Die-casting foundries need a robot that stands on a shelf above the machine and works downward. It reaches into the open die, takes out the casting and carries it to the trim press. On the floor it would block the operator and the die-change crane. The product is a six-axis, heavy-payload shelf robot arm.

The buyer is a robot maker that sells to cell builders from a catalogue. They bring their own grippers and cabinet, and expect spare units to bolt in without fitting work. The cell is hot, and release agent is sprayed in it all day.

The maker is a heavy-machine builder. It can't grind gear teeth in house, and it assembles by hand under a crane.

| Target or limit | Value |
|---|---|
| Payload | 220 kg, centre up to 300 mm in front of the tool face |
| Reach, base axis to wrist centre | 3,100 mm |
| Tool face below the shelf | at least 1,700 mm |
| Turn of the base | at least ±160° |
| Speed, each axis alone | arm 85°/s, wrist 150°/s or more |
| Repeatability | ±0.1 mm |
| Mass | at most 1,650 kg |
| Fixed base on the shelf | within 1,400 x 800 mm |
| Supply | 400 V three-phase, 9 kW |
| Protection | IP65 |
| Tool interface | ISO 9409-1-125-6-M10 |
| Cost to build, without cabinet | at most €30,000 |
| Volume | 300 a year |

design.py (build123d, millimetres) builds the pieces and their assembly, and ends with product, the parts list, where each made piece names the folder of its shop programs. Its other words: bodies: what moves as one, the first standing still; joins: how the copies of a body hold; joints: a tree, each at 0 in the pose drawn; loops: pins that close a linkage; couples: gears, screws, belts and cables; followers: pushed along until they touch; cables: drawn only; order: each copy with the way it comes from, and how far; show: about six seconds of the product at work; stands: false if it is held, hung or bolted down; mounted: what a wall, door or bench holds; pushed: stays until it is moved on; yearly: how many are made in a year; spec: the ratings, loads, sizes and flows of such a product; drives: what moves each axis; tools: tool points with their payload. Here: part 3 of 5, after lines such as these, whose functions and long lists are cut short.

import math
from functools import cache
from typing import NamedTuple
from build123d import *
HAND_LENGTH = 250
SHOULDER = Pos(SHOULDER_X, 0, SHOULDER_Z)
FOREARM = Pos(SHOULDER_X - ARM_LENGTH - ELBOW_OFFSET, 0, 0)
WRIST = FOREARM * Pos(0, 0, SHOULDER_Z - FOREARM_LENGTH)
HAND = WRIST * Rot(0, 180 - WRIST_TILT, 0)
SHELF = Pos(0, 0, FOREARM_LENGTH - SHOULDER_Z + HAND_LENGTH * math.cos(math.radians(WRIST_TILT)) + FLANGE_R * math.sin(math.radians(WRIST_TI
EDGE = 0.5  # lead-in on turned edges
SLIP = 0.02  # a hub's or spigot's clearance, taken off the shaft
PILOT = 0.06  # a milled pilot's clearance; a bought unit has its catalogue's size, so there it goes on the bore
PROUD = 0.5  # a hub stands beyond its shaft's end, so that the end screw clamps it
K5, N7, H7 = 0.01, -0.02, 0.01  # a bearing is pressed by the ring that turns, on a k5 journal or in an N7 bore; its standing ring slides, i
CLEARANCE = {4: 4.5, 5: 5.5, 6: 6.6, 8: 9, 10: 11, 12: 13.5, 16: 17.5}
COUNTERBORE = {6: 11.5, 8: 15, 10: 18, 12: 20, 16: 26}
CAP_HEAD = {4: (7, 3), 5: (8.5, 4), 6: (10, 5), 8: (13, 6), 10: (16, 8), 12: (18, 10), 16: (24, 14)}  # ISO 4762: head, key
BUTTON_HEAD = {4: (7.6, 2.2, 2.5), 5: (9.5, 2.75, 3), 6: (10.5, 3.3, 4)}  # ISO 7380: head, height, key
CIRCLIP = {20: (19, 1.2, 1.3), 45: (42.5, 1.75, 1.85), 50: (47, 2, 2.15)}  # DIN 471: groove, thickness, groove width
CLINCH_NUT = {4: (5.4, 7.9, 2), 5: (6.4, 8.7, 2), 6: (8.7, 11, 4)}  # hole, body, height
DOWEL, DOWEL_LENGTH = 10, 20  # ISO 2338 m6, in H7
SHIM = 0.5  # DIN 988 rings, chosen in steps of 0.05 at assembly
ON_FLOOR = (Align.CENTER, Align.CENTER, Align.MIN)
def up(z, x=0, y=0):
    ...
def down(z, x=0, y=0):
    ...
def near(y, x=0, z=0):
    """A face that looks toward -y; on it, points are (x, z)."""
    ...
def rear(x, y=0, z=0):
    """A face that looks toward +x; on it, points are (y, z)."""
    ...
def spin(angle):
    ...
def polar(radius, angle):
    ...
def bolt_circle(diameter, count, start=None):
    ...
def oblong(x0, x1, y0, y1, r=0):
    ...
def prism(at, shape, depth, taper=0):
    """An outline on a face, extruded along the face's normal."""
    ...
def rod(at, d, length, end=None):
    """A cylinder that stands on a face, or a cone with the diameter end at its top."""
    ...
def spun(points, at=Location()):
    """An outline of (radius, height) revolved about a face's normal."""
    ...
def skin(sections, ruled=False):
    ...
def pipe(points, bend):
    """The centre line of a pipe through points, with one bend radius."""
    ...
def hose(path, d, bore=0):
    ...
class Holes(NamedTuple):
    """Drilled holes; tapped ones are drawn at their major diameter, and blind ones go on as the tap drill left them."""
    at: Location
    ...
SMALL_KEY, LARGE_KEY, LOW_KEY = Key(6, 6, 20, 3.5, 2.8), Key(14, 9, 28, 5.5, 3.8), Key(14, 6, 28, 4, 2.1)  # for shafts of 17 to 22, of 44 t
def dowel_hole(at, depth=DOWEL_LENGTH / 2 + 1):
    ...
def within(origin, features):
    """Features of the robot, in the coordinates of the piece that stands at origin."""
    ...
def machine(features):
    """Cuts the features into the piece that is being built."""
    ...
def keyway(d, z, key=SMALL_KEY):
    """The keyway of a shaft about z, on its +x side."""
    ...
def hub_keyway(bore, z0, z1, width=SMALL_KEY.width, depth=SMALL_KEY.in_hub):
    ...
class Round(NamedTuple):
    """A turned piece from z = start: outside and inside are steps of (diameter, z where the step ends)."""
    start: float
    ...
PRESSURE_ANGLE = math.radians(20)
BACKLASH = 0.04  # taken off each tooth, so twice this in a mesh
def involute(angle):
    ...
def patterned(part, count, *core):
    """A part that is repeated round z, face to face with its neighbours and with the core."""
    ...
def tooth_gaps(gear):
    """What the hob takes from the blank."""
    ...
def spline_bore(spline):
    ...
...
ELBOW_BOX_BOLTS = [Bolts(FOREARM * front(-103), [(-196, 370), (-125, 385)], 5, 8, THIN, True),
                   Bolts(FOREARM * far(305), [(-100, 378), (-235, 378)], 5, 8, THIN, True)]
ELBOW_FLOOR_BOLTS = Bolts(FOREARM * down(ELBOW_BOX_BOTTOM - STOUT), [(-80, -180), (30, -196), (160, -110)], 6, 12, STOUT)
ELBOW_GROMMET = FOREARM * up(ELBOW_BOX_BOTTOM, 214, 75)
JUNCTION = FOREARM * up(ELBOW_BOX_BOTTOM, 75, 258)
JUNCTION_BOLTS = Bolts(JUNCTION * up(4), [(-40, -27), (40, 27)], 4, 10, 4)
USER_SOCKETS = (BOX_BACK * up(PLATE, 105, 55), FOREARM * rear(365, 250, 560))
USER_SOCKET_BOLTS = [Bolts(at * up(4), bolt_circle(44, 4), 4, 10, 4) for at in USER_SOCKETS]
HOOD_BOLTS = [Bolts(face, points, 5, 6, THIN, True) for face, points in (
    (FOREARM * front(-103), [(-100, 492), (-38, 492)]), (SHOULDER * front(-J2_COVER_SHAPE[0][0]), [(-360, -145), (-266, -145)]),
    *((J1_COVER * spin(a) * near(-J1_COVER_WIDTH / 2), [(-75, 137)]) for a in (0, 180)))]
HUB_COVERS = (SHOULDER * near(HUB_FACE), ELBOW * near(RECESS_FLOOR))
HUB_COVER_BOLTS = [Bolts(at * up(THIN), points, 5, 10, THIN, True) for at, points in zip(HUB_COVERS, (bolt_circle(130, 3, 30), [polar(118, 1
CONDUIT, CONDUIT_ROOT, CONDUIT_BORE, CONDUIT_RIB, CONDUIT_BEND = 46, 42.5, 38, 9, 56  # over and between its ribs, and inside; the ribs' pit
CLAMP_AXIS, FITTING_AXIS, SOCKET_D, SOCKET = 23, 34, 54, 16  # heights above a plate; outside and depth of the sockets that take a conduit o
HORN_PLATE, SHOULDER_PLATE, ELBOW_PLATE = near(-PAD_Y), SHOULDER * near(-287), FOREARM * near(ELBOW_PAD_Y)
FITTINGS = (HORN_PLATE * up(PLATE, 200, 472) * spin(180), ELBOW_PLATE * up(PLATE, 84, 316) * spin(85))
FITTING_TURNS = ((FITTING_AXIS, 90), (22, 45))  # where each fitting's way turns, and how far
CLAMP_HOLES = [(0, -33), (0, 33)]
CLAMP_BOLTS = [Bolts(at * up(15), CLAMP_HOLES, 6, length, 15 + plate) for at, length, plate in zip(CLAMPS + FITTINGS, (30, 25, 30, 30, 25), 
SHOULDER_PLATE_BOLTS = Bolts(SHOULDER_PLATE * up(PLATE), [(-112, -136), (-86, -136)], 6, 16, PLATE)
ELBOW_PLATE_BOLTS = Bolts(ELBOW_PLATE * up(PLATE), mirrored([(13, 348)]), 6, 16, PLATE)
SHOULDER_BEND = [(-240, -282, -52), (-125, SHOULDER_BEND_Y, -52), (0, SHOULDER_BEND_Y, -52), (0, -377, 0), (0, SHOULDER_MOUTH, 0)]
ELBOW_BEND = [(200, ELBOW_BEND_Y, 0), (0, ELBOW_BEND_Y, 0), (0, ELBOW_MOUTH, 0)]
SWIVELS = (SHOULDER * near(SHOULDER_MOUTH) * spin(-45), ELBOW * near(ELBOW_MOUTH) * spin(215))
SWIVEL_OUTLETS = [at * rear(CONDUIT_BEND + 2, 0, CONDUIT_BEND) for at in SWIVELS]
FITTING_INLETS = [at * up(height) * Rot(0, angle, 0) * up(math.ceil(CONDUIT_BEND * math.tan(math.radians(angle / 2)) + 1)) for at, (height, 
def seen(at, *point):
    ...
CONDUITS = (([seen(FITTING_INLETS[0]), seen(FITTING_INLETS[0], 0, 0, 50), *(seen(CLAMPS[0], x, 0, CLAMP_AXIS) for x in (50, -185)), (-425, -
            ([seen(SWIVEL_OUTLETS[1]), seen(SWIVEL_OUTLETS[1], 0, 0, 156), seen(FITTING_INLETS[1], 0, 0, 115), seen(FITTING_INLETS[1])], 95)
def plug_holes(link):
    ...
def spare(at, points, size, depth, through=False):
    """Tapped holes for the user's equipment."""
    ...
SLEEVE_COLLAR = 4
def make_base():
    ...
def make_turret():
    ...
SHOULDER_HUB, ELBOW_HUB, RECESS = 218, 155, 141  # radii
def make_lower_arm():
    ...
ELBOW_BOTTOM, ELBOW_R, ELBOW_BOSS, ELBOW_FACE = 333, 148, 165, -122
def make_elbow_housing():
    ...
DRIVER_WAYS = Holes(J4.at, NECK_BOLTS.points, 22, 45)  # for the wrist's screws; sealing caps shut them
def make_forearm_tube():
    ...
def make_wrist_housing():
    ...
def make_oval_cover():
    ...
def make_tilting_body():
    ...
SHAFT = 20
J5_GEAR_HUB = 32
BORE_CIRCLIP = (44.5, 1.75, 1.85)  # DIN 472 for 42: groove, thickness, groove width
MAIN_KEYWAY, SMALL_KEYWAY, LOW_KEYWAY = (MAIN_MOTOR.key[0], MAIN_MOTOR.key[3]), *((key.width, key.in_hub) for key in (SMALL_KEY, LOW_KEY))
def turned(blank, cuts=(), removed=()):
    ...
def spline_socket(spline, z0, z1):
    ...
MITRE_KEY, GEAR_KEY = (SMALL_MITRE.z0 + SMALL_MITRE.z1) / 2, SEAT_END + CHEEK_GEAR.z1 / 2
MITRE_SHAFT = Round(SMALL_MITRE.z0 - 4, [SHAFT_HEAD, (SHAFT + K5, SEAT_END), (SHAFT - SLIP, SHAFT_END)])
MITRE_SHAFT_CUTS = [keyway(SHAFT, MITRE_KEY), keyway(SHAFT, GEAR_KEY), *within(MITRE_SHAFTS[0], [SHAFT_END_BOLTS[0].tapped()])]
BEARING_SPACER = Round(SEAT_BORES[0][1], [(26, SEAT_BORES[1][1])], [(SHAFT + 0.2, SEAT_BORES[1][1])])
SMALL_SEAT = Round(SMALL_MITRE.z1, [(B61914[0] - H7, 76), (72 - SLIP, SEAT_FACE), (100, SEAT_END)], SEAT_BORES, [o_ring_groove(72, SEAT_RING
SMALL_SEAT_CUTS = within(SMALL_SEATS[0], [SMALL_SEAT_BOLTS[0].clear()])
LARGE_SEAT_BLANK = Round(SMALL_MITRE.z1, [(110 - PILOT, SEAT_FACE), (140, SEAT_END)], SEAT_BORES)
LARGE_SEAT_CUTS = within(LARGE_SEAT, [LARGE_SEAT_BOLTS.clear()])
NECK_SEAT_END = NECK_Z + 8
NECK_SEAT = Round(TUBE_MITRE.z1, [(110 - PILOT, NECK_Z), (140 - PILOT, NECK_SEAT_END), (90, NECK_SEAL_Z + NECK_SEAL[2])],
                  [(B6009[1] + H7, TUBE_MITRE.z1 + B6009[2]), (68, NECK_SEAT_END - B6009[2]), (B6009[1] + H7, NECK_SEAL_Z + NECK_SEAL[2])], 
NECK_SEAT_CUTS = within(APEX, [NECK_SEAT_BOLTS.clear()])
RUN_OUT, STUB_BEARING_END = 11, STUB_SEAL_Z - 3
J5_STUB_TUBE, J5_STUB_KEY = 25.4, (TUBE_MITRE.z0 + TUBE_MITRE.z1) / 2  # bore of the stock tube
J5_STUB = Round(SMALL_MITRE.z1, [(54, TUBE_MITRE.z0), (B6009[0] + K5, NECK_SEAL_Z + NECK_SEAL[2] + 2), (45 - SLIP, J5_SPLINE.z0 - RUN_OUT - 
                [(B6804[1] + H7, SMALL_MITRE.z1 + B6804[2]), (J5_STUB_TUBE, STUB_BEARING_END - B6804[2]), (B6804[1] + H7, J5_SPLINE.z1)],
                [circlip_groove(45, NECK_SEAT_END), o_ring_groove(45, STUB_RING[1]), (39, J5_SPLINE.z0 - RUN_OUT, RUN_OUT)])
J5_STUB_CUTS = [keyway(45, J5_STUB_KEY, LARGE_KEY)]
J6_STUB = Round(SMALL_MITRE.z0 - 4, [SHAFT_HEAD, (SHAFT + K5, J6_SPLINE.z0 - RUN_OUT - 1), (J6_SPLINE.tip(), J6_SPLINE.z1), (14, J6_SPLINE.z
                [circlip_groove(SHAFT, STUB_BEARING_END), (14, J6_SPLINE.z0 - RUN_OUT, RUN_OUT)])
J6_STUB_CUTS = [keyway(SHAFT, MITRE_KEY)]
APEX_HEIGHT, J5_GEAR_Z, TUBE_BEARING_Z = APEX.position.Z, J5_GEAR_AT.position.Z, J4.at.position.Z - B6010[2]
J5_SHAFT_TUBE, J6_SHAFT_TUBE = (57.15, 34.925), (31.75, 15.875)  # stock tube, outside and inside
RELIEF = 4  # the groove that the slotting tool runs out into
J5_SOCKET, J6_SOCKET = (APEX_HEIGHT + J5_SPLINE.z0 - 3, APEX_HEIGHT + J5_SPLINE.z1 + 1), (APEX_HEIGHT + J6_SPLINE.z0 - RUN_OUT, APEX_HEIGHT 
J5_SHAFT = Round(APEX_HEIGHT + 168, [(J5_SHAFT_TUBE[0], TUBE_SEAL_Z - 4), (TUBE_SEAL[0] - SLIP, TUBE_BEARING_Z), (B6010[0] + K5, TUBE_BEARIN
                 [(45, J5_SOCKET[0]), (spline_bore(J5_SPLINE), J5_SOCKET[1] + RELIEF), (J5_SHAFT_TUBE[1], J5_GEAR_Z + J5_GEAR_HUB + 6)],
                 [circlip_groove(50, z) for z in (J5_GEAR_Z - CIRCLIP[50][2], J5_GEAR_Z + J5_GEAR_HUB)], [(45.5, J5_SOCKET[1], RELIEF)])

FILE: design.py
J5_SHAFT_KEY = J5_GEAR_Z + J5_GEAR_HUB / 2
J5_SHAFT_CUTS = [keyway(50, J5_SHAFT_KEY, LOW_KEY)]
END_PLAY = 1.5  # the inner shaft floats between stub and motor; this takes the length tolerances of the whole forearm, and growth with heat
MOTOR_SOCKET = ELBOW_DECK_Z - WRIST_MOTOR.reach - END_PLAY
J6_SHAFT = Round(J6_SOCKET[0], [(J6_SHAFT_TUBE[0], 445)], [(spline_bore(J6_SPLINE), J6_SOCKET[1] + RELIEF), (J6_SHAFT_TUBE[1], MOTOR_SOCKET), (WRIST_MOTOR.shaft, 445)],
                 bore_grooves=[(20.5, J6_SOCKET[1], RELIEF), (28.5, MOTOR_SOCKET, RELIEF)])
MOTOR_KEYWAY = (WRIST_MOTOR.shaft, MOTOR_SOCKET + RELIEF / 2, J6_SHAFT.end())
J5_PLUG_KEYS = (109, FAR_SHIFT + GEAR_KEY)
J5_INPUT_SHAFT = Round(94, [(SHAFT - SLIP, 124), (28, FAR_SHIFT + SEAT_END), (SHAFT - SLIP, FAR_SHIFT + SHAFT_END)], [(CLEARANCE[8], FAR_SHIFT + SHAFT_END)])
J5_INPUT_SHAFT_CUTS = [keyway(SHAFT, z) for z in J5_PLUG_KEYS]
IDLER_STUD = Round(STUD_FACE - STUD_PILOT + 0.5, [(16 - SLIP, STUD_FACE), (26, IDLER_BEARING_Z), (SHAFT - H7, STUD_END)], [(CLEARANCE[8], STUD_END)])
END_WASHER = Round(0, [(27, WASHER_THICKNESS)], [(CLEARANCE[8], WASHER_THICKNESS)])
PINION_WASHER = Round(0, [(44, WASHER_THICKNESS)], [(CLEARANCE[12], WASHER_THICKNESS)])
CABLE_SLEEVE = Round(158, [(100.06, 200 - SLEEVE_COLLAR), (112, 199.8), (100 - SLIP, DECK_Z)], [(88.9, DECK_Z)])
# Each pin's shoulder and a spacer shut the eye's inner ring in; the arm's near ear is the thicker one.
BALANCER_PIN, ARM_PIN_BLANK = (Round(-PIN_LENGTH, [(PIN_D - SLIP, -eye - B2208[2] / 2), (PIN_D + K5, B2208[2] / 2 - eye), (PIN_HEAD - SLIP, 0)]) for eye in (BALANCER_Y - at.position.Y for at in PINS))
BALANCER_PIN_CUTS = within(PINS[0], [PIN_END_BOLTS[0].tapped()])
EYE_SPACER = Round(B2208[2] / 2 + EYE_PLAY, [(48, FORK_HALF)], [(PIN_D + 0.2, FORK_HALF)])
PIN_CAP = Round(0, [(CAP_D, CAP_THICKNESS)], [(CLEARANCE[8], 3.5), (COUNTERBORE[8], CAP_THICKNESS)])
PIN_CAP_CUTS = within(PINS[0], [PIN_BOLTS[0].sunk(7), PIN_BOLTS[0].clear()])
# ISO 9409-1-125-6-M10: outside 160 h8, recess 80 H7, pin 10 H7
TOOL_FLANGE = Round(224, [(170, HAND_LENGTH - 8), (160, HAND_LENGTH)], [(J6.carrier + PILOT, 228), (20, HAND_LENGTH - 6), (80, HAND_LENGTH)])
TOOL_FLANGE_CUTS = [*within(HAND, [J6_CARRIER_BOLTS.sunk(12), J6_CARRIER_BOLTS.clear()]), spare(up(HAND_LENGTH), bolt_circle(125, 6), 10, 14)]
TOOL_FLANGE_DOWELS = [dowel_hole(up(HAND_LENGTH, 62.5), 14), *within(HAND, [DOWEL_MATES[6], ZERO_HOLES[6][0]])]


def make_mitre_shaft():
    return turned(MITRE_SHAFT, MITRE_SHAFT_CUTS)


def make_bearing_spacer():
    return turned(BEARING_SPACER)


def make_small_seat():
    return turned(SMALL_SEAT, SMALL_SEAT_CUTS)


def make_large_seat():
    return turned(LARGE_SEAT_BLANK, LARGE_SEAT_CUTS)


def make_neck_seat():
    return turned(NECK_SEAT, NECK_SEAT_CUTS)


def make_j5_stub():
    return turned(J5_STUB, J5_STUB_CUTS, [tooth_gaps(J5_SPLINE)])


def make_j6_stub():
    return turned(J6_STUB, J6_STUB_CUTS, [tooth_gaps(J6_SPLINE)])


def make_j5_shaft():
    return turned(J5_SHAFT, J5_SHAFT_CUTS, [spline_socket(J5_SPLINE, J5_SOCKET[0] - 1, J5_SOCKET[1] + 1)])


def make_j6_shaft():
    return turned(J6_SHAFT, removed=[spline_socket(J6_SPLINE, J6_SOCKET[0] - 1, J6_SOCKET[1] + 1), hub_keyway(*MOTOR_KEYWAY)])


def make_j5_input_shaft():
    return turned(J5_INPUT_SHAFT, J5_INPUT_SHAFT_CUTS)


def make_idler_stud():
    return turned(IDLER_STUD)


def make_end_washer():
    return turned(END_WASHER)


def make_pinion_washer():
    return turned(PINION_WASHER)


def make_cable_sleeve():
    return turned(CABLE_SLEEVE)


def make_stop_bush():
    return turned(STOP_BUSH)


def make_balancer_pin():
    return turned(BALANCER_PIN, BALANCER_PIN_CUTS)


def make_arm_pin():
    return turned(ARM_PIN_BLANK, BALANCER_PIN_CUTS)


def make_eye_spacer():
    return turned(EYE_SPACER)


def make_pin_cap():
    return turned(PIN_CAP, PIN_CAP_CUTS)


def make_tool_flange():
    return turned(TOOL_FLANGE, [*TOOL_FLANGE_CUTS, *TOOL_FLANGE_DOWELS])


# ================================================================ covers, brackets, cable guides and boards
def plate(shape, t, windows=(), cuts=()):
    """A flat piece on z = 0."""
    with BuildPart() as piece:
        add(prism(Location(), shape, t) if not isinstance(shape, (int, float)) else rod(Location(), shape, t))
        for window in windows:
            add(prism(up(-1), window, t + 2), mode=Mode.SUBTRACT)
        machine(cuts)
    return piece.part


def bent(sheet, notches=(), cuts=()):
    with BuildPart() as piece:
        add(sheet.body())
        for notch in notches:
            add(notch, mode=Mode.SUBTRACT)
        machine(cuts)
    return piece.part


def passes(bolts, at):
    """Clearance holes for the screws, through everything of the piece at at."""
    return within(at, [b.clear(over=8)._replace(depth=b.grip + 8) for b in bolts])


BOX_CORNERS = [(-BOX_HALF, BOX_TOP), (-BOX_HALF, BOX_BOTTOM), (BOX_HALF, BOX_BOTTOM), (BOX_HALF, BOX_TOP)]
BOX_SHAPE = [(x, z, 5 if z == BOX_BOTTOM else 0) for x, z in BOX_CORNERS]
TRAY = Folded(SHEET, BOX_CORNERS, BOX_LENGTH)
BOX_FRONT_CUTS = [*passes([BOX_BOLTS], BOX_FRONT), *within(BOX_FRONT, [ENTRY_BOLTS.tapped(PLATE + 1)])]
BOX_BACK_CUTS = within(BOX_BACK, [*(b.tapped(PLATE + 1) for b in (*CONNECTOR_BOLTS, USER_SOCKET_BOLTS[0], KEYPAD_BOLTS)), *(Holes(at, [(0, 0)], 26, PLATE + 1) for at in (USER_SOCKETS[0], KEYPAD))])
RIM_WINDOW = oblong(RIM_WIDTH, BOX_LENGTH - RIM_WIDTH, RIM_WIDTH - RIM_HALF, RIM_HALF - RIM_WIDTH, 8)
BOX_RIM_CUTS = within(BOX_RIM, [LID_BOLTS.tapped()])
BATTERY_LID_CUTS = [*passes([BATTERY_LID_BOLTS], BATTERY_LID), *within(BATTERY_LID, [BATTERY_BOLTS.tapped(PLATE + 1)])]


def cutout(plate_at, at):
    """The panel cut-out of size 24 B."""
    (x, y, _), (length, width) = (plate_at.inverse() * at).position, CUTOUT_24B
    return oblong(x - length / 2, x + length / 2, y - width / 2, y + width / 2, 3)


def make_box_tray():
    return bent(TRAY, cuts=within(BOX_TRAY, [b.clear() for b in STANDOFF_BOLTS]))


def make_box_front():
    return plate(BOX_SHAPE, PLATE, [cutout(BOX_FRONT, ENTRY)], BOX_FRONT_CUTS)


def make_connector_plate():
    return plate(BOX_SHAPE, PLATE, [cutout(BOX_BACK, at) for at in CONNECTORS], BOX_BACK_CUTS)


def make_box_rim():
    return plate(oblong(0, BOX_LENGTH, -RIM_HALF, RIM_HALF), THICK, [RIM_WINDOW], BOX_RIM_CUTS)


def make_box_lid():
    return plate(oblong(1 - PLATE, BOX_LENGTH + PLATE, -BOX_HALF, BOX_HALF, 3), SHEET, cuts=passes([LID_BOLTS], BOX_LID))


def make_lid_gasket():
    return plate(oblong(1, BOX_LENGTH - 1, 1 - RIM_HALF, RIM_HALF - 1, 3), GASKET, [RIM_WINDOW], passes([LID_BOLTS], BOX_LID))


def make_battery_lid():
    return plate(BATTERY_LID_SHAPE, PLATE, cuts=BATTERY_LID_CUTS)

def make_cable_comb():
    """Each cable comes up through the middle with its plug, and snaps into its keyhole."""
    with BuildPart() as comb:
        with BuildSketch():
            SlotOverall(166, 88, rotation=J1_MOTOR_WAY + 90)
            Circle(18, mode=Mode.SUBTRACT)
            for place, d in zip(IN_SLEEVE, SLEEVE_CABLES):
                with Locations(Pos(*place) * spin(math.degrees(math.atan2(*place[::-1])))):
                    Circle(d / 2, mode=Mode.SUBTRACT)
                    Rectangle(16, 0.8 * d, align=(Align.MAX, Align.CENTER), mode=Mode.SUBTRACT)
        extrude(amount=COMB_THICKNESS)
        machine([h._replace(d=9) for h in passes([COMB_BOLTS], COMB)])
    return comb.part


J1_COVER_WALL = Folded(THIN, [(0, J1_COVER_WIDTH / 2), (-J1_COVER_DEPTH / 2, J1_COVER_WIDTH / 2), (-J1_COVER_DEPTH / 2, -J1_COVER_WIDTH / 2), (0, -J1_COVER_WIDTH / 2)], J1_COVER_HEIGHT)


def make_j1_cover_wall():
    return bent(J1_COVER_WALL, [prism(near(-100), oblong(J1_COVER_WAY, 10, -10, 71, 6), 30)], within(J1_COVER * up(PLATE), [HOOD_BOLTS[2]._replace(grip=0).clinched(THIN)]))


def make_j1_cover_top():
    return plate(oblong(-J1_COVER_DEPTH / 2, J1_COVER_DEPTH / 2, -J1_COVER_WIDTH / 2, J1_COVER_WIDTH / 2, 5), THIN)


def make_j1_cover_foot():
    return plate(oblong(-J1_COVER_DEPTH / 2, J1_COVER_DEPTH / 2, -143, 143, 8), PLATE, [oblong(-96.5, 95, -114.5, 114.5, 3), oblong(J1_COVER_WAY, 0, -150, -100)], passes([J1_COVER_BOLTS], J1_COVER))


J2_SEAMS = [(J2_COVER_SHAPE[0][0], J2_COVER_SEAM), (J2_COVER_SHAPE[1][0], J2_COVER_SEAM)]
J2_COVER_UPPER = Folded(THIN, [J2_SEAMS[0], *J2_COVER_SHAPE[:2], J2_SEAMS[1]], J2_COVER_HEIGHT)
J2_COVER_LOWER = Folded(THIN, [J2_SEAMS[1], *J2_COVER_SHAPE[2:], J2_SEAMS[0]], J2_COVER_HEIGHT)
J2_COVER_TABS = [(172, -90, 15), (172, 90, 15), (60, 172, 15), (-120, 172, 15), (-165, 125, 15)]


def make_j2_cover_upper():
    return bent(J2_COVER_UPPER)


def make_j2_cover_lower():
    return bent(J2_COVER_LOWER, cuts=within(J2_COVER * up(PLATE), [HOOD_BOLTS[1]._replace(grip=0).clinched(THIN)]))


def make_j2_cover_end():
    return plate([(*p, 5) for p in J2_COVER_SHAPE], THIN)


def make_j2_cover_foot():
    tabs = [*J2_COVER_TABS[:2], (130, 130, 15), *J2_COVER_TABS[2:]]
    return plate([*tabs, *((*p, 5) for p in J2_COVER_SHAPE[1:])], PLATE, [oblong(-244, 92, -100, 100, 5)], passes([J2_COVER_BOLTS], J2_COVER))


ELBOW_BOX_HEIGHT = ELBOW_BOX_TOP - ELBOW_BOX_BOTTOM
ELBOW_BOX_FRONT = Folded(THIN, ELBOW_BOX_SHAPE, ELBOW_BOX_HEIGHT)
ELBOW_BOX_STEPS = [(oblong(-120, 100, -120, 110), 474), (oblong(-120, 100, -120, -48), 520), (oblong(-58, 100, -120, -48), 600)]  # it steps over the casting
FLOOR_X = -101
FLOOR_AT, FLOOR_UNDER, FLOOR_FAR = FOREARM * rear(FLOOR_X), ELBOW_BOX_BOTTOM - STOUT, ELBOW_BOX_SHAPE[0][1] - THIN
BACK_AT = FOREARM * near(FLOOR_FAR)
ELBOW_BOX_REAR = Folded(STOUT, ELBOW_BOX_BACK, FLOOR_FAR)
ELBOW_BOX_REAR_CUTS = within(BACK_AT, [USER_SOCKET_BOLTS[1].clinched(STOUT), Holes(USER_SOCKETS[1], [(0, 0)], 26, STOUT + 1)])
ELBOW_FLOOR = Folded(STOUT, [(0, 440), (0, FLOOR_UNDER), (FLOOR_FAR, FLOOR_UNDER), (FLOOR_FAR, 395)], ELBOW_BOX_REAR.inner()[0][0] - FLOOR_X)
ELBOW_FLOOR_CUTS = within(FLOOR_AT, [ELBOW_FLOOR_BOLTS.clear(), Holes(ELBOW_GROMMET, [(0, 0)], 50, STOUT + 1), JUNCTION_BOLTS.clinched(STOUT), ELBOW_BOX_BOLTS[1].clinched(STOUT)])


def make_elbow_box_front():
    notches = [prism(up(-1), shape, z - ELBOW_BOX_BOTTOM + 1) for shape, z in ELBOW_BOX_STEPS]
    corner = prism(near(FLOOR_FAR + 5, z=-ELBOW_BOX_BOTTOM), [*ELBOW_BOX_BACK[:2], (ELBOW_BOX_BACK[1][0], ELBOW_BOX_BACK[0][1])], 10)
    return bent(ELBOW_BOX_FRONT, [*notches, corner], within(ELBOW_BOX, [*(b.clear() for b in ELBOW_BOX_BOLTS), HOOD_BOLTS[0]._replace(grip=0).clinched(THIN)]))


def make_elbow_box_rear():
    return bent(ELBOW_BOX_REAR, cuts=ELBOW_BOX_REAR_CUTS)


def make_elbow_box_top():
    (rear_x, _), (near_x, _) = ELBOW_BOX_SHAPE[0], ELBOW_BOX_SHAPE[-1]
    return plate([(*p, 5) for p in (*ELBOW_BOX_SHAPE, (near_x, 0), (rear_x, 0))], THIN)


def make_elbow_box_floor():
    below = FLOOR_AT.inverse() * FOREARM * up(340)
    notches = [rod(below, 2 * ELBOW_R + 6, 30), prism(below, oblong(-120, 200, -10, 16), 120), prism(below, [(-120, 193), (-31, 289), (70, 289), (70, 320), (-120, 320)], 120)]
    return bent(ELBOW_FLOOR, notches, ELBOW_FLOOR_CUTS)


def make_shoulder_hub_cover():
    return plate(252, THIN, cuts=passes(HUB_COVER_BOLTS[:1], HUB_COVERS[0]))


def make_elbow_hub_cover():
    return plate(2 * RECESS - 6, THIN, [oblong(-RECESS, -125, -6, 6, 3)], passes([HUB_COVER_BOLTS[1], CLAMP_BOLTS[2]], HUB_COVERS[1]))  # the notch is for the zero pin


SHOULDER_PLATE_CUTS = [*passes([SHOULDER_PLATE_BOLTS], SHOULDER_PLATE), *within(SHOULDER_PLATE, [CLAMP_BOLTS[1].clinched(PLATE)])]
ELBOW_PLATE_CUTS = [*passes([ELBOW_PLATE_BOLTS], ELBOW_PLATE), *within(ELBOW_PLATE, [CLAMP_BOLTS[4].clinched(PLATE), Holes(FITTINGS[1], [(0, 0)], CONDUIT, PLATE + 1)])]


def make_horn_plate():
    shape = [(-150, 428, 5), (-20, 428, 5), (-20, 446, 5), (160, 446, 5), (160, 428, 5), (238, 428, 5), (238, 516, 5), (160, 516, 5), (160, 505, 5), (40, 505, 5), (40, 490, 5), (-40, 490, 5), (-40, 514, 5), (-110, 514, 5), (-150, 470, 5)]
    return plate(shape, PLATE, cuts=[*passes([CLAMP_BOLTS[0], CLAMP_BOLTS[3]], HORN_PLATE), *within(HORN_PLATE, [Holes(FITTINGS[0], [(0, 0)], CONDUIT, PLATE + 1)])])


def make_shoulder_plate():
    return plate([(-124, -147, 3), (46, -140, 3), (46, -8, 3), (-92, -8, 3), (-92, -126, 3), (-124, -126, 3)], PLATE, cuts=SHOULDER_PLATE_CUTS)


def make_elbow_plate():
    return plate([(-76, 360, 12), (-24, 300, 15), (70, 280, 30), (130, 280, 15), (130, 345, 15), (56, 390, 10), (24, 360, 10)], PLATE, cuts=ELBOW_PLATE_CUTS)


STOP_LEVER_CUTS = [Holes(up(STOP_THICKNESS), [(0, 0)], STOP_BORE, STOP_THICKNESS + 1, reamed=True)]


def make_stop_lever():
    with BuildSketch() as shape:
        SlotCenterPoint((-STOP_LENGTH / 2, 0), (0, 0), STOP_WIDTH)
        Circle(STOP_BORE)
    return plate(shape.face(), STOP_THICKNESS, cuts=STOP_LEVER_CUTS)


def conduit_bend(points):
    """A stiff bend that ends on the joint's axis, where it carries the swivel."""
    with BuildPart() as bend:
        add(hose(pipe(points, CONDUIT_BEND), CONDUIT, CONDUIT_BORE))
    return bend.part


def make_shoulder_bend():
    return conduit_bend(SHOULDER_BEND)


def make_elbow_bend():
    return conduit_bend(ELBOW_BEND)


def circuit_board():
    width, height = BOARD_SIZE
    return plate(oblong(-width / 2, width / 2, -height / 2, height / 2, 3), BOARD_THICKNESS, cuts=[Holes(up(BOARD_THICKNESS), BOARD_HOLES, 4.3, BOARD_THICKNESS + 1)])


def make_battery_board():
    return circuit_board()


def make_brake_board():
    return circuit_board()


# ================================================================ bought units
def hexagon(across, z0, z1):
    return prism(up(z0), bolt_circle(across / math.cos(math.pi / 6), 6), z1 - z0)


def ring_groove(bore):
    middle, (width, depth) = (bore + O_RING_CORD) / 2, O_RING_GROOVE
    return spun(oblong(middle - width / 2, middle + width / 2, -1, depth))


def motor_o_ring(motor):
    return round(motor.spigot + 6)


def make_stator(motor):
    """The motor's housing with its winding, bearings and plugs; the flange face is z = 0."""
    half, journal = motor.flange / 2, motor.shaft + 8.1
    with BuildPart() as stator:
        add(prism(Location(), oblong(-half, half, -half, half, 10), motor.plate))
        add(rod(up(-4), motor.spigot - SLIP, 4))
        add(prism(up(motor.plate), [(*p, 6) for p in bolt_circle((motor.flange - 1) / math.cos(math.pi / 8), 8)], motor.stator - motor.plate))
        if motor.plug_way[2]:
            add(prism(up(motor.stator), oblong(66, 113, -30, 30, 6), 40))
        else:
            add(prism(up(motor.stator), oblong(44, 56, -42, -26, 2), 62))
        for mouth, d in zip(motor.plugs, (22, 16)):
            add(rod(Location(Plane(mouth, z_dir=-Vector(motor.plug_way))), d, 16))
        add(spun([(0, -5), (journal / 2, -5), (journal / 2, 30), (0.3 * motor.flange, 30), (0.3 * motor.flange, motor.stator - 20), (10.05, motor.stator - 20), (10.05, motor.stator), (0, motor.stator)]), mode=Mode.SUBTRACT)
        add(rod(up(motor.stator), 0.74 * motor.flange + 0.4, 70), mode=Mode.SUBTRACT)
        add(ring_groove(motor_o_ring(motor)), mode=Mode.SUBTRACT)
        machine([motor.bolts(Location()).clear()])
    return stator.part


def make_rotor(motor):
    width, length, above, _ = motor.key
    shaft = Round(-motor.reach, [(motor.shaft - SLIP, -MOTOR_SHOULDER), (motor.shaft + 8, 30.1), (0.6 * motor.flange - 2, motor.stator - 20.1), (20, motor.length - 12)])
    with BuildPart() as rotor:
        add(shaft.body())
        add(keyway(motor.shaft + 2 * above - 2, 3 + length / 2 - motor.reach)._replace(length=length, depth=7, width=width - SLIP).cutters())
        machine([motor.end_bolt(Location()).tapped()])
    return rotor.part


def make_brake(motor):
    return turned(Round(motor.stator, [(0.74 * motor.flange, motor.brake)], [(20.1, motor.brake)]))


def make_encoder(motor):
    return turned(Round(motor.brake, [(0.56 * motor.flange, motor.length)], [(20.1, motor.length - 11), (0, motor.length)]))


REDUCER_CUTS = {  # of the case, the carrier and the input
    1: ([J1_CASE_BOLTS.tapped(25), *plug_holes("J1 case")], [J1_CARRIER_BOLTS.sunk(20), J1_CARRIER_BOLTS.clear(), DOWEL_SEATS[1]], [J1_GEAR_BOLTS.tapped(22)]),
    2: ([J2_CASE_BOLTS.clear()], [J2_CARRIER_BOLTS.tapped(), DOWEL_SEATS[2]], []),
    3: ([J3_CASE_BOLTS.sunk(12), J3_CASE_BOLTS.clear(), ZERO_HOLES[3][1]], [J3_CARRIER_BOLTS.tapped(), DOWEL_SEATS[3]], []),
    4: ([J4_CASE_BOLTS.sunk(14), J4_CASE_BOLTS.clear(), ZERO_HOLES[4][1]], [J4_CARRIER_BOLTS.sunk(15), J4_CARRIER_BOLTS.clear(), DOWEL_SEATS[4]], [J4_GEAR_BOLTS.tapped(9)]),
    5: ([J5_CASE_BOLTS.tapped()], [J5_CARRIER_BOLTS.sunk(16), J5_CARRIER_BOLTS.clear(), DOWEL_SEATS[5]], [J5_INPUT_BOLT.tapped()]),
    6: ([J6_CASE_BOLTS.sunk(21), J6_CASE_BOLTS.clear(), ZERO_HOLES[6][1]], [J6_CARRIER_BOLTS.tapped(), DOWEL_SEATS[6]], [])}
REDUCERS = dict(zip(range(1, 7), (J1, J2, J3, J4, J5, J6)))
INPUTS = {1: J1.at, 2: J2.at * spin(180), 3: J3.at * spin(-90), 4: J4.at, 5: J5_INPUT * up(44), 6: J6_INPUT * down(228)}
RUN = 0.1  # play of the running faces inside a bought unit


def make_reducer_case(axis):
    unit = REDUCERS[axis]
    middle, end = unit.length / 2, unit.case.end()
    outside = [(d - SLIP, z) for d, z in unit.case.outside]
    inside = [(unit.carrier + RUN, middle - 8 - RUN), (unit.carrier + 6 + RUN, middle + 8 + RUN), (unit.carrier + RUN, end)]
    return turned(Round(unit.case.start, outside, inside), within(unit.at, REDUCER_CUTS[axis][0]))


def make_reducer_carrier(axis):
    unit = REDUCERS[axis]
    middle, end, d, z = unit.length / 2, unit.length - 1, unit.input.outside[0][0], unit.input.start
    inside = [(unit.mouth, z - 2), (d + RUN, z + 6 - RUN), (d + 6 + RUN, z + 16 + RUN), (d + RUN, end)]
    with BuildPart() as carrier:
        add(Round(0, [(unit.carrier - SLIP, middle - 8), (unit.carrier + 6, middle + 8), (unit.carrier - SLIP, end)], inside).body())
        add(ring_groove(unit.o_ring), mode=Mode.SUBTRACT)
        machine(within(unit.at, REDUCER_CUTS[axis][1]))
    return carrier.part


def make_reducer_input(axis):
    blank = REDUCERS[axis].input
    d, bore = blank.outside[0][0], blank.inside[-1][0]
    with BuildPart() as shaft:
        add(blank._replace(outside=[(d, blank.start + 6), (d + 6, blank.start + 16), *blank.outside]).body())
        if len(blank.inside) > 1:
            add(hub_keyway(bore, blank.inside[0][1], blank.end() + 1, *(MAIN_KEYWAY if bore == MAIN_MOTOR.shaft else SMALL_KEYWAY)), mode=Mode.SUBTRACT)
        machine(within(INPUTS[axis], REDUCER_CUTS[axis][2]))
    return shaft.part


@cache
def make_mitre_gear(gear):
    """A straight-toothed mitre gear whose apex is the origin; a gap lies on +x."""
    m, r, lean = gear.module, gear.module * gear.teeth / 2, math.sqrt(0.5)
    toe = 1 - gear.face * lean / r

    def heel(height, size=1):
        return size * (r + height * lean), size * (r - height * lean)

    def flank(height):
        virtual = r / lean
        angle = (math.pi * m / 4 + BACKLASH / 2) / virtual - involute(PRESSURE_ANGLE) + involute(math.acos(min(1, virtual * math.cos(PRESSURE_ANGLE) / (virtual + height))))
        radius, z = heel(height)
        return Vector(radius * math.cos(angle / lean), radius * math.sin(angle / lean), z) / z

    def gap(z):
        left = [flank(h * m) * z for h in (-1.2, -0.6, 0, 0.6, 1.2)]
        right = [Vector(p.X, -p.Y, p.Z) for p in left[::-1]]
        return Face(Wire([Edge.make_spline(left), Edge.make_line(left[-1], right[0]), Edge.make_spline(right), Edge.make_line(right[-1], left[0])]))
    back, nose, end = max(heel(-2.6 * m)[1], gear.z0 + 10), gear.bore / 2 + 3, gear.z1 - SHIM
    cutter = skin([gap(r / 2), gap(1.3 * r)], True)
    with BuildPart() as wheel:
        add(spun([(gear.bore / 2, gear.z0), (gear.bore / 2 + 7, gear.z0), heel(-1.7 * m, toe), heel(m, toe), heel(m), heel(-2.6 * m), (gear.hub / 2 + 4, back), (gear.hub / 2, back + 1),
                  (gear.hub / 2, end - 1), (nose, end - 1), (nose, end), (gear.bore / 2 + EDGE, end), (gear.bore / 2, end - EDGE)]))
        add(spun([(0, gear.z0 - 1), (gear.bore / 2 + 1 + EDGE, gear.z0 - 1), (0, gear.z0 + gear.bore / 2 + EDGE)]), mode=Mode.SUBTRACT)
        add(prism(up(0), [(0, 0), polar(2 * r, -180 / gear.teeth), polar(2 * r, 180 / gear.teeth)], gear.z1), mode=Mode.INTERSECT)
        add(cutter, mode=Mode.SUBTRACT)
        add(patterned(wheel.solid(), gear.teeth), mode=Mode.REPLACE)
        add(hub_keyway(gear.bore, gear.z0 - 1, gear.z1 + 1, gear.key.width, gear.key.in_hub), mode=Mode.SUBTRACT)
    return wheel.part


def make_inner_ring(bearing):
    bore, outside, width = bearing
    land = bore + 0.32 * (outside - bore)
    return turned(Round(0, [(land, width)], [(bore, width)], [(land - 0.1 * (outside - bore), 0.3 * width, 0.4 * width)]))


def make_outer_ring(bearing):
    """The outer ring, with the balls and shields as one band."""
    bore, outside, width = bearing
    land, ring = bore + 0.32 * (outside - bore) + RUN, bore + 0.7 * (outside - bore)
    inside = [(ring, 0.5), (land, 0.3 * width + RUN / 2), (land - 0.1 * (outside - bore), 0.7 * width - RUN / 2), (land, width - 0.5), (ring, width)]
    points = [(d / 2, z) for (d, z1), z0 in zip(inside, [0] + [z for _, z in inside]) for z in (z0, z1)]
    with BuildPart() as outer:
        add(spun(Round(0, [(outside, width)]).line() + points[::-1]))
    return outer.part


def make_lip_seal(shaft, outside, width):
    """DIN 3760 type A; its open side, at z = 0, faces the grease."""
    r, h = shaft / 2, (outside + SEAL_PRESS - shaft) / 2
    shape = [(0.93, 1), (1, 0.9), (1, 0.1), (0.93, 0), (0.74, 0), (0.74, 0.72), (0.36, 0.72), (0.36, 0.08), (0.22, 0.05), (0, 0.28), (0.2, 0.72), (0.22, 1)]
    with BuildPart() as seal:
        add(spun([(r + a * h, b * width) for a, b in shape]))
    return seal.part


def make_o_ring(bore):
    with BuildPart() as ring:
        Torus((bore + O_RING_CORD) / 2, O_RING_CORD / 2)
    return ring.part


def make_key(size):
    with BuildPart() as key:
        with BuildSketch():
            SlotOverall(size.length, size.width)
        extrude(amount=size.height)
    return key.part


def make_shim(bore, outside):
    return ring(bore + 0.1, outside, SHIM)


def make_sealing_cap():
    return turned(Round(-7, [(DRIVER_WAYS.d, 0)], [(17, -2), (0, 0)]))


def make_sleeve_bush():
    """It rounds the sleeve's lower end for the cables."""
    r = CABLE_SLEEVE.inside[0][0] / 2
    with BuildPart() as bush:
        add(spun([(39.5, 24, 2), (39.5, -10, 6), (49, -10, 3), (49, 0), (r, 0), (r, 23), (r - 1, 24)]))
    return bush.part


def make_circlip(shaft):
    groove, thickness, _ = CIRCLIP[shaft]
    with BuildPart() as clip:
        with BuildSketch():
            with Locations((0, 0.025 * shaft)):
                Circle(groove / 2 + 1 + 0.06 * shaft)
            with Locations((-2.6, -groove / 2 - 1.6), (2.6, -groove / 2 - 1.6)):
                Circle(2)
                Circle(0.8, mode=Mode.SUBTRACT)
            Circle(groove / 2, mode=Mode.SUBTRACT)
            Rectangle(1, 2 * shaft, align=(Align.CENTER, Align.MAX), mode=Mode.SUBTRACT)
        extrude(amount=thickness)
    return clip.part


def make_bore_circlip():
    groove, thickness, _ = BORE_CIRCLIP
    with BuildPart() as clip:
        with BuildSketch():
            Circle(groove / 2)
            with Locations((0, -0.8)):
                Circle(groove / 2 - 3.3, mode=Mode.SUBTRACT)
            with Locations((-5.8, -18.1), (5.8, -18.1)):
                Circle(2.6)
                Circle(1.25, mode=Mode.SUBTRACT)
            Rectangle(6, groove, align=(Align.CENTER, Align.MAX), mode=Mode.SUBTRACT)
        extrude(amount=thickness)
    return clip.part


def make_dowel():
    r = DOWEL / 2
    with BuildPart() as dowel:
        add(spun([(0, 0), (r - 1, 0), (r, 1), (r, DOWEL_LENGTH - 1), (r - 1, DOWEL_LENGTH), (0, DOWEL_LENGTH)]))
    return dowel.part


@cache
def make_screw(size, length, button=False):
    r, tip = size / 2, min(0.6, size / 10)
    if button:
        d, height, key = BUTTON_HEAD[size]
        head = [(d / 2, 0), (d / 2, 0.15 * height), (0.38 * d, 0.75 * height, d / 3), (0.25 * d, height)]
    else:
        (d, key), height = CAP_HEAD[size], size
        head = [(d / 2, 0), (d / 2, 0.9 * height), (d / 2 - 0.1 * height, height)]
    with BuildPart() as screw:
        add(spun([(0, -length), (r - tip, -length), (r, tip - length), (r, 0), *head, (0, height)]))
        add(hexagon(key, 0.45 * height, height + 1), mode=Mode.SUBTRACT)
    return screw.part


def make_grease_plug():
    with BuildPart() as plug:
        add(Round(-8, [(10, 0)]).body())
        add(hexagon(5, -4, 1), mode=Mode.SUBTRACT)
    return plug.part


def make_clinch_nut(size):
    hole, body, height = CLINCH_NUT[size]
    with BuildPart() as nut:
        add([rod(Location(), body, height), rod(down(0), hole, 0.9)])
        Hole(size / 2)
    return nut.part


def ring(bore, outside, thickness):
    with BuildPart() as washer:
        Cylinder(outside / 2, thickness, align=ON_FLOOR)
        Hole(bore / 2)
    return washer.part


def make_bonded_seal(size):
    return ring(*BONDED_SEAL[size], SEAL_THICKNESS)


def make_comb_sleeve():
    (d, length), (flange, end) = COMB_SLEEVE.outside
    with BuildPart() as sleeve:
        add([rod(Location(), d, length), rod(up(length), flange, end - length)])
        Hole(CLEARANCE[6] / 2)
    return sleeve.part


def make_earth_stud():
    with BuildPart() as stud:
        add(spun([(0, 0), (3, 0), (3, 15.4), (2.4, 16), (0, 16)]))
    return stud.part


def make_earth_lug():
    """A tube whose one end is pressed flat; the barrel points along x."""
    palm, barrel = 10, 8
    with BuildPart() as lug:
        with BuildSketch():
            Circle(palm / 2)
            with Locations((palm / 4, 0)):
                Rectangle(palm / 2 + 0.2, palm)
            Circle(3.2, mode=Mode.SUBTRACT)
        extrude(amount=LUG_THICKNESS)
        for x, width, height, corner in ((palm / 2, palm, LUG_THICKNESS, 0.2 * LUG_THICKNESS), (LUG_REACH - barrel, LUG_BARREL, LUG_BARREL, LUG_BARREL / 2 - 0.02)):
            with BuildSketch(Plane.YZ.offset(x)):
                with Locations((0, height / 2)):
                    RectangleRounded(width, height, corner)
        loft()
        add(rod(rear(LUG_REACH - barrel, 0, LUG_BARREL / 2), LUG_BARREL, barrel))
        add(rod(rear(LUG_REACH - barrel, 0, LUG_BARREL / 2), 3.8, barrel), mode=Mode.SUBTRACT)
        add(rod(up(LUG_BARREL / 2, LUG_REACH - barrel + 1.3), 1.6, LUG_BARREL), mode=Mode.SUBTRACT)
    return lug.part


def make_earth_washer():
    return ring(6.4, 12, EARTH_WASHER_THICKNESS)


def make_earth_nut():
    with BuildPart() as nut:
        add(hexagon(10, 0, 5.2))
        Hole(3)
    return nut.part


def make_standoff():
    with BuildPart() as standoff:
        add(hexagon(7, 0, STANDOFF))
        Hole(2)
    return standoff.part


PISTON = (480, 530)  # its two faces as drawn, from the rear eye


def eye(at):
    return [rod(at * near(EYE_WIDTH / 2), EYE_D, EYE_WIDTH), rod(at * near(EYE_WIDTH), B2208[1], 2 * EYE_WIDTH)]


def make_balancer_cylinder():
    """The cylinder from its rear eye along z, with the accumulator on its +x side; its bottom is slimmer between the horn's ears."""
    outside, bore = eye(Location())
    with BuildPart() as cylinder:
        add(spun([(0, 46), (17, 46), (17, 58), (24, 62), (43, 66, 8), (43, 210), (48.5, 230), (48.5, 692, 4), (42, 692), (42, 742, 12), (0, 742)]))
        add(outside)
        add(spun([(0, 135), (53, 135, 18), (53, 470, 18), (0, 470)], Pos(115, 0, 0)))  # accumulator
        add([prism(up(z - 36), oblong(35, 85, -26, 26, 6), 72) for z in (238, 366)])  # saddles
        add(hose(pipe([(96, 14, 450), (96, 14, 762), (38, 14, 666)], 12), 13))
        add(hose(pipe([(130, -14, 450), (130, -14, 560), (156, -14, 604), (38, -14, 668)], 12), 13))
        add(bore, mode=Mode.SUBTRACT)
        back, ahead = PISTON[0] + BALANCER_STROKE[0], PISTON[1] + BALANCER_STROKE[1]
        add(spun([(0, back), (35, back), (35, ahead), (22.55, ahead), (22.55, 750), (0, 750)]), mode=Mode.SUBTRACT)
    return cylinder.part


def make_balancer_rod():
    end = BALANCER_LENGTH
    outside, bore = eye(up(end))
    with BuildPart() as piston:
        add(spun([(0, PISTON[0]), (34.95, PISTON[0]), (34.95, PISTON[1]), (22.5, PISTON[1]), (22.5, end - 152), (43, end - 152), (43, end - 202), (50, end - 202, 2), (50, end - 142, 6), (30, end - 142), (30, end - 68), (17, end - 56), (17, end - 46), (0, end - 46)]))
        add(outside)
        add(bore, mode=Mode.SUBTRACT)
    return piston.part


def make_buffer():
    return turned(Round(-BUFFER_STUDS[0].length, [(BUFFER_STUDS[0].size, 0), (BUFFER_D, BUFFER_HEIGHT)]))


def make_conduit_clamp():
    """A saddle that holds a conduit along x against the face z = 0."""
    with BuildPart() as clamp:
        add(prism(rear(-20), oblong(-41, 41, 0, 15), 40))
        add(prism(rear(-20), [(-27.5, 0), (27.5, 0), (27.5, CLAMP_AXIS + 27.5, 27), (-27.5, CLAMP_AXIS + 27.5, 27)], 40))
        add([rod(rear(-21, 0, CLAMP_AXIS), CONDUIT, 42), prism(rear(-21), oblong(-CONDUIT / 2, CONDUIT / 2, -1, CLAMP_AXIS), 42)], mode=Mode.SUBTRACT)
        machine([Holes(up(15), CLAMP_HOLES, CLEARANCE[6], 16)])
    return clamp.part


def make_conduit_fitting(k):
    """A flanged elbow: the conduit comes in from the +x side, and the cables leave through z = 0."""
    inlet = FITTINGS[k].inverse() * FITTING_INLETS[k]
    path = pipe([(0, 0, -30), (0, 0, FITTING_TURNS[k][0]), seen(inlet, 0, 0, SOCKET)], CONDUIT_BEND)
    with BuildPart() as fitting:
        add(hose(path, SOCKET_D))
        split(bisect_by=Plane.XY.offset(1))
        add(prism(Location(), oblong(-30, 30, -41, 41, 8), 15))
        add([hose(path, CONDUIT_BORE + 2), rod(inlet, CONDUIT, SOCKET + 1)], mode=Mode.SUBTRACT)
        machine([Holes(up(15), CLAMP_HOLES, CLEARANCE[6], 16)])
    return fitting.part


def make_conduit(k):
    """A corrugated hose with a plain cuff at each end."""
    path = pipe(*CONDUITS[k])
    ribs = round((path.length - 2 * SOCKET) / CONDUIT_RIB)
    stations = [(0, CONDUIT), *((SOCKET + (path.length - 2 * SOCKET) * n / (2 * ribs), (CONDUIT, CONDUIT_ROOT)[n % 2]) for n in range(2 * ribs + 1)), (path.length, CONDUIT)]
    planes, across = [], Vector(0, 1, 1)
    for along, _ in stations:
        way = path % (along / path.length)
        across = (across - way * across.dot(way)).normalized()
        planes.append(Plane(path @ (along / path.length), x_dir=across, z_dir=way))
    with BuildPart() as conduit:
        add(Solid.make_loft([Wire.make_circle(d / 2, plane) for (_, d), plane in zip(stations, planes)], True))
        add(hose(path, CONDUIT_BORE), mode=Mode.SUBTRACT)
    return conduit.part


def make_swivel_socket():
    """It is clamped on the bend's end, z = 0; its collar runs in the ball."""
    return turned(Round(-SOCKET, [(SOCKET_D, -8), (60, -2), (SOCKET_D, 0)], [(CONDUIT, 0)]))


def make_swivel_ball():
    """It turns on the socket, and takes the conduit on its +x side."""
    outlet = SWIVELS[0].inverse() * SWIVEL_OUTLETS[0]
    path = pipe([(0, 0, -1), (0, 0, CONDUIT_BEND), seen(outlet, 0, 0, SOCKET)], CONDUIT_BEND)
    with BuildPart() as ball:
        with Locations((0, 0, 6)):
            Sphere(38)
        split(bisect_by=Plane.XY.offset(-13))
        add(hose(path, SOCKET_D - 1))
        add([hose(path, CONDUIT_BORE + 2), rod(outlet, CONDUIT, SOCKET + 1), rod(up(-14), SOCKET_D + RUN, 14 + RUN), rod(up(-8 - RUN), 60 + RUN, 6 + 2 * RUN)], mode=Mode.SUBTRACT)
    return ball.part


def make_grommet():
    return turned(Round(-STOUT - 4, [(60, -STOUT), (50, 0), (60, 4)], [(40, 4)]))


def grid(columns, rows, pitch, x=0):
    return [(x + pitch[0] * (i - (columns - 1) / 2), pitch[1] * (k - (rows - 1) / 2)) for i in range(columns) for k in range(rows)]


MODULE_PITCH = 14.7
POWER_MODULES = [(4, 1, 3, (0, 9))] * 3 + [(2.5, 2, 3, (6, 8))] * 2 + [(1.6, 3, 6, (4, 4.4))]  # pin, columns, rows, pitches
POWER_PINS = [(d, point) for n, (d, *pattern) in enumerate(POWER_MODULES) for point in grid(*pattern, MODULE_PITCH * (n - 2.5))][:-1]
SIGNAL_PINS = [(1.6, point) for point in grid(16, 4, (5.3, 5.3))]


def make_connector(pins):
    with BuildPart() as connector:
        add(prism(Location(), oblong(-70, 70, -22.5, 22.5, 4), 5))
        add(prism(up(5), oblong(-60, 60, -21, 21, 6), 23))
        add(prism(up(-22), oblong(-52, 52, -16, 16, 3), 22))
        add(prism(up(10), oblong(-54, 54, -17, 17, 3), 20), mode=Mode.SUBTRACT)
        add([rod(up(10, *point), d, 12) for d, point in pins])
        machine(within(CONNECTORS[0], [CONNECTOR_BOLTS[0].clear()]))
    return connector.part

def make_brake_keypad():
    """Each button lies at the floor of a well of its own, so that nothing but a fingertip presses it."""
    with BuildPart() as keypad:
        add(prism(Location(), oblong(-68, 68, -32, 32, 4), 4))
        add(prism(up(4), oblong(-54, 54, -30, 30, 5), 18))
        add(rod(down(0), 25, 14))
        add([spun([(0, 16), (8, 16, 1), (8, 12), (11, 12), (11, 23), (0, 23)], Pos(*p)) for p in grid(3, 2, (34, 28))], mode=Mode.SUBTRACT)
        machine(within(KEYPAD, [KEYPAD_BOLTS.clear()]))
    return keypad.part


def make_cable_entry():
    """A split frame of rubber inserts, of which those without a cable are blank."""
    with BuildPart() as frame:
        add(prism(Location(), oblong(-73.5, 73.5, -29, 29, 4), ENTRY_BOLTS.grip))
        add(prism(Location(), oblong(-58, 58, -23, 23, 2), 17))
        add([rod(up(-1, *port), d, 20) for port, d in zip(ENTRY_PORTS, (*SLEEVE_CABLES, BATTERY_LEAD, EARTH_LEAD))], mode=Mode.SUBTRACT)
        machine(within(ENTRY, [ENTRY_BOLTS.clear()]))
    return frame.part


def make_user_socket():
    with BuildPart() as socket:
        add(prism(Location(), oblong(-20.5, 20.5, -20.5, 20.5, 3), 4))
        add(Round(-14, [(25, 0), (32, 20)], [(0, 8), (27, 20)]).body())
        machine(within(USER_SOCKETS[0], [USER_SOCKET_BOLTS[0].clear()]))
    return socket.part


JUNCTION_PORTS = {(axis, plug): ((x, (-11, 12)[plug]), (18, 14)[plug]) for axis, x in ((3, 48), (4, 18), (6, -16), (5, -48)) for plug in (0, 1)}  # sockets for each motor's power and encoder plug


def make_junction_block():
    with BuildPart() as block:
        add(prism(Location(), oblong(-60, 60, -33, 33, 4), 4))
        add(prism(up(4), oblong(-60, 60, -21, 21, 3), 56))
        add([rod(up(58, *p), d, 3) for p, d in JUNCTION_PORTS.values()], mode=Mode.SUBTRACT)
        machine(within(JUNCTION, [JUNCTION_BOLTS.clear()]))
    return block.part


def make_battery_pack():
    with BuildPart() as pack:
        add(prism(Location(), oblong(-68, 68, -12, 12, 4), 3))
        add(prism(Location(), oblong(-52, 52, -32, 32, 4), 30))
        add(rod(up(30), 12, 10))  # socket for its lead
        machine(within(BATTERY, [BATTERY_BOLTS.clear()]))
    return pack.part


# ================================================================ where the copies stand
def key_at(shaft, d, z, key=SMALL_KEY):
    return shaft * keyway(d, z, key).at * up(-key.in_shaft)


MOTORS = (*MAIN_MOTORS, *WRIST_MOTORS)
ROTORS = (meshed(J1_GEAR_AT, J1_GEAR.teeth, J1_MOTOR, J1_PINION.teeth), J2_MOTOR, J3_MOTOR,
          meshed(J4_GEAR_AT, J4_GEAR.teeth, J4_MOTOR, J4_PINION.teeth), meshed(J5_GEAR_AT, J5_GEAR.teeth, J5_MOTOR, J5_PINION.teeth), FOREARM * up(ELBOW_DECK_Z))
IN_GROOVE = up(O_RING_GROOVE[1] / 2)
SQUEEZED = up(-(GASKET + GASKET_GAP) / 2)
CHEEK_GEARS = [*(at * up(SEAT_END) for at in MITRE_SHAFTS[:3]), J5_INPUT * up(FAR_SHIFT + SEAT_END)]
IDLER_GEARS = [J5_IDLER * up(FAR_SHIFT + SEAT_END), J6_IDLER * up(SEAT_END)]
IDLER_CIRCLIPS = [at * up(STUD_END + PROUD) for at in IDLER_SEATS]
END_WASHERS = [*(at * up(CHEEK_GEAR.z1) for at in CHEEK_GEARS), *IDLER_CIRCLIPS, *(at * down(-WRIST_MOTOR.reach - PROUD) for at in ROTORS[3:5])]
SHAFT_BEARINGS = [at * up(z) for at in MITRE_SHAFTS for z in (SMALL_MITRE.z1, SEAT_END - B6004[2])]
IDLER_BEARINGS = [at * up(IDLER_BEARING_Z) for at in IDLER_SEATS]
NECK_BEARINGS = [APEX * up(z) for z in (TUBE_MITRE.z1, NECK_SEAT_END - B6009[2])]
STUB_BEARINGS = [APEX * up(z) for z in (SMALL_MITRE.z1, STUB_BEARING_END - B6804[2])]
TUBE_BEARING, TILT_BEARING = FOREARM * up(TUBE_BEARING_Z), WRIST * near(-48)
EYE_BEARINGS = [at * up(-B2208[2] / 2) for at in (REAR_EYE, FRONT_EYE)]
EYE_SPACERS = [at * down(0) for at in (REAR_EYE, FRONT_EYE)]
EARTH_POINTS = (EARTH, *EARTH_SEATS)
CLINCHED = [("Elbow box rear-1", USER_SOCKET_BOLTS[1], STOUT), ("Elbow box floor-1", JUNCTION_BOLTS, STOUT), ("Elbow box floor-1", ELBOW_BOX_BOLTS[1], STOUT),
            ("Shoulder plate-1", CLAMP_BOLTS[1], PLATE), ("Elbow plate-1", CLAMP_BOLTS[4], PLATE),
            *((sheet, bolts._replace(grip=0), THIN) for sheet, bolts in zip(("Elbow box front-1", "J2 cover lower-1", "J1 cover wall-1", "J1 cover wall-2"), HOOD_BOLTS))]
CLINCH_NUTS = {size: [(sheet, at) for sheet, bolts, t in CLINCHED if bolts.size == size for at in bolts.behind(t)] for size in CLINCH_NUT}
BONDED_SEALS = {size: [at * up(-SEAL_THICKNESS) for b in sets for at in b.places()] for size, sets in ((4, STANDOFF_BOLTS), (8, [BOX_BOLTS]))}
KEYS = [key_at(at, SHAFT, z) for at, places in (*((at, (MITRE_KEY, GEAR_KEY)) for at in MITRE_SHAFTS), (J5_INPUT, J5_PLUG_KEYS), (APEX, (MITRE_KEY,))) for z in places]
LARGE_KEY_AT, LOW_KEY_AT = key_at(APEX, 45, J5_STUB_KEY, LARGE_KEY), key_at(FOREARM, 50, J5_SHAFT_KEY, LOW_KEY)

SCREWS = {
    "J1 carrier screw": [J1_CARRIER_BOLTS], "J1 case screw": [J1_CASE_BOLTS], "J2 carrier screw": [J2_CARRIER_BOLTS], "J2 case screw": [J2_CASE_BOLTS],
    "J3 carrier screw": [J3_CARRIER_BOLTS], "J3 case screw": [J3_CASE_BOLTS], "J4 carrier screw": [J4_CARRIER_BOLTS], "J4 case screw": [J4_CASE_BOLTS],
    "J5 carrier screw": [J5_CARRIER_BOLTS], "J5 case screw": [J5_CASE_BOLTS], "J6 carrier screw": [J6_CARRIER_BOLTS], "J6 case screw": [J6_CASE_BOLTS],
    "Main motor screw": [MAIN_MOTOR.bolts(at) for at in MAIN_MOTORS], "Wrist motor screw": [WRIST_MOTOR.bolts(at) for at in WRIST_MOTORS],
    "J1 gear screw": [J1_GEAR_BOLTS], "J4 gear screw": [J4_GEAR_BOLTS], "Pinion screw": [MAIN_MOTOR.end_bolt(ROTORS[0])],
    "End screw": [*SHAFT_END_BOLTS, *(WRIST_MOTOR.end_bolt(at) for at in ROTORS[3:5]), *PIN_END_BOLTS], "J5 input screw": [J5_INPUT_BOLT], "Idler screw": IDLER_BOLTS,
    "Seat screw": [LARGE_SEAT_BOLTS, *SMALL_SEAT_BOLTS], "Neck seat screw": [NECK_SEAT_BOLTS], "Neck screw": [NECK_BOLTS], "Oval cover screw": COVER_BOLTS,
    "Pin cap screw": PIN_BOLTS, "Stop screw": [STOP_BOLT], "Comb screw": [COMB_BOLTS],
    "Box screw": [BOX_BOLTS], "Lid screw": [LID_BOLTS], "Connector screw": CONNECTOR_BOLTS, "Entry screw": [ENTRY_BOLTS], "Socket screw": [*USER_SOCKET_BOLTS, JUNCTION_BOLTS, KEYPAD_BOLTS],
    "Board screw": [*STANDOFF_BOLTS, *BOARD_BOLTS], "Battery lid screw": [BATTERY_LID_BOLTS], "Battery screw": [BATTERY_BOLTS],
    "Motor cover screw": [J1_COVER_BOLTS, J2_COVER_BOLTS], "Elbow floor screw": [ELBOW_FLOOR_BOLTS], "Elbow box screw": ELBOW_BOX_BOLTS,
    "Hub cover screw": HUB_COVER_BOLTS, "Plate screw": [SHOULDER_PLATE_BOLTS, ELBOW_PLATE_BOLTS],
    "Long clamp screw": [CLAMP_BOLTS[k] for k in (0, 3, 2)], "Short clamp screw": [CLAMP_BOLTS[k] for k in (1, 4)], "Earth screw": EARTH_BOLTS, "Hood screw": HOOD_BOLTS}


def screws(name):
    return [SHELF * at * make_screw(b.size, b.length, b.button) for b in SCREWS[name] for at in b.places()]


def each(places, piece):
    return [SHELF * at * piece for at in places]


if __name__ == "__main__":
    assembly = Compound(children=[
        SHELF * make_base(),  # Base-1
        SHELF * make_turret(),  # Turret-1
        SHELF * SHOULDER * make_lower_arm(),  # Lower arm-1
        SHELF * FOREARM * make_elbow_housing(),  # Elbow housing-1
        SHELF * FOREARM * make_forearm_tube(),  # Forearm tube-1
        SHELF * WRIST * make_wrist_housing(),  # Wrist housing-1
        *each(COVERS, make_oval_cover()),  # Oval cover
        SHELF * HAND * make_tilting_body(),  # Tilting body-1
        SHELF * HAND * make_tool_flange(),  # Tool flange-1

        SHELF * J1.at * make_reducer_case(1),  # J1 reducer case-1
        SHELF * J1.at * make_reducer_carrier(1),  # J1 reducer carrier-1
        SHELF * INPUTS[1] * make_reducer_input(1),  # J1 reducer input-1
        SHELF * J1.at * IN_GROOVE * make_o_ring(J1.o_ring),  # J1 O-ring-1
        SHELF * J2.at * make_reducer_case(2),  # J2 reducer case-1
        SHELF * J2.at * make_reducer_carrier(2),  # J2 reducer carrier-1
        SHELF * INPUTS[2] * make_reducer_input(2),  # J2 reducer input-1
        SHELF * J2.at * IN_GROOVE * make_o_ring(J2.o_ring),  # J2 O-ring-1
        SHELF * J3.at * make_reducer_case(3),  # J3 reducer case-1
        SHELF * J3.at * make_reducer_carrier(3),  # J3 reducer carrier-1
        SHELF * INPUTS[3] * make_reducer_input(3),  # J3 reducer input-1
        SHELF * J3.at * IN_GROOVE * make_o_ring(J3.o_ring),  # J3 O-ring-1
        SHELF * J4.at * make_reducer_case(4),  # J4 reducer case-1
        SHELF * J4.at * make_reducer_carrier(4),  # J4 reducer carrier-1
        SHELF * INPUTS[4] * make_reducer_input(4),  # J4 reducer input-1
        SHELF * J4.at * IN_GROOVE * make_o_ring(J4.o_ring),  # J4 O-ring-1
        SHELF * J5.at * make_reducer_case(5),  # J5 reducer case-1
        SHELF * J5.at * make_reducer_carrier(5),  # J5 reducer carrier-1
        SHELF * INPUTS[5] * make_reducer_input(5),  # J5 reducer input-1
        SHELF * J5.at * IN_GROOVE * make_o_ring(J5.o_ring),  # J5 O-ring-1
        SHELF * J6.at * make_reducer_case(6),  # J6 reducer case-1
        SHELF * J6.at * make_reducer_carrier(6),  # J6 reducer carrier-1
        SHELF * INPUTS[6] * make_reducer_input(6),  # J6 reducer input-1
        SHELF * J6.at * IN_GROOVE * make_o_ring(J6.o_ring),  # J6 O-ring-1
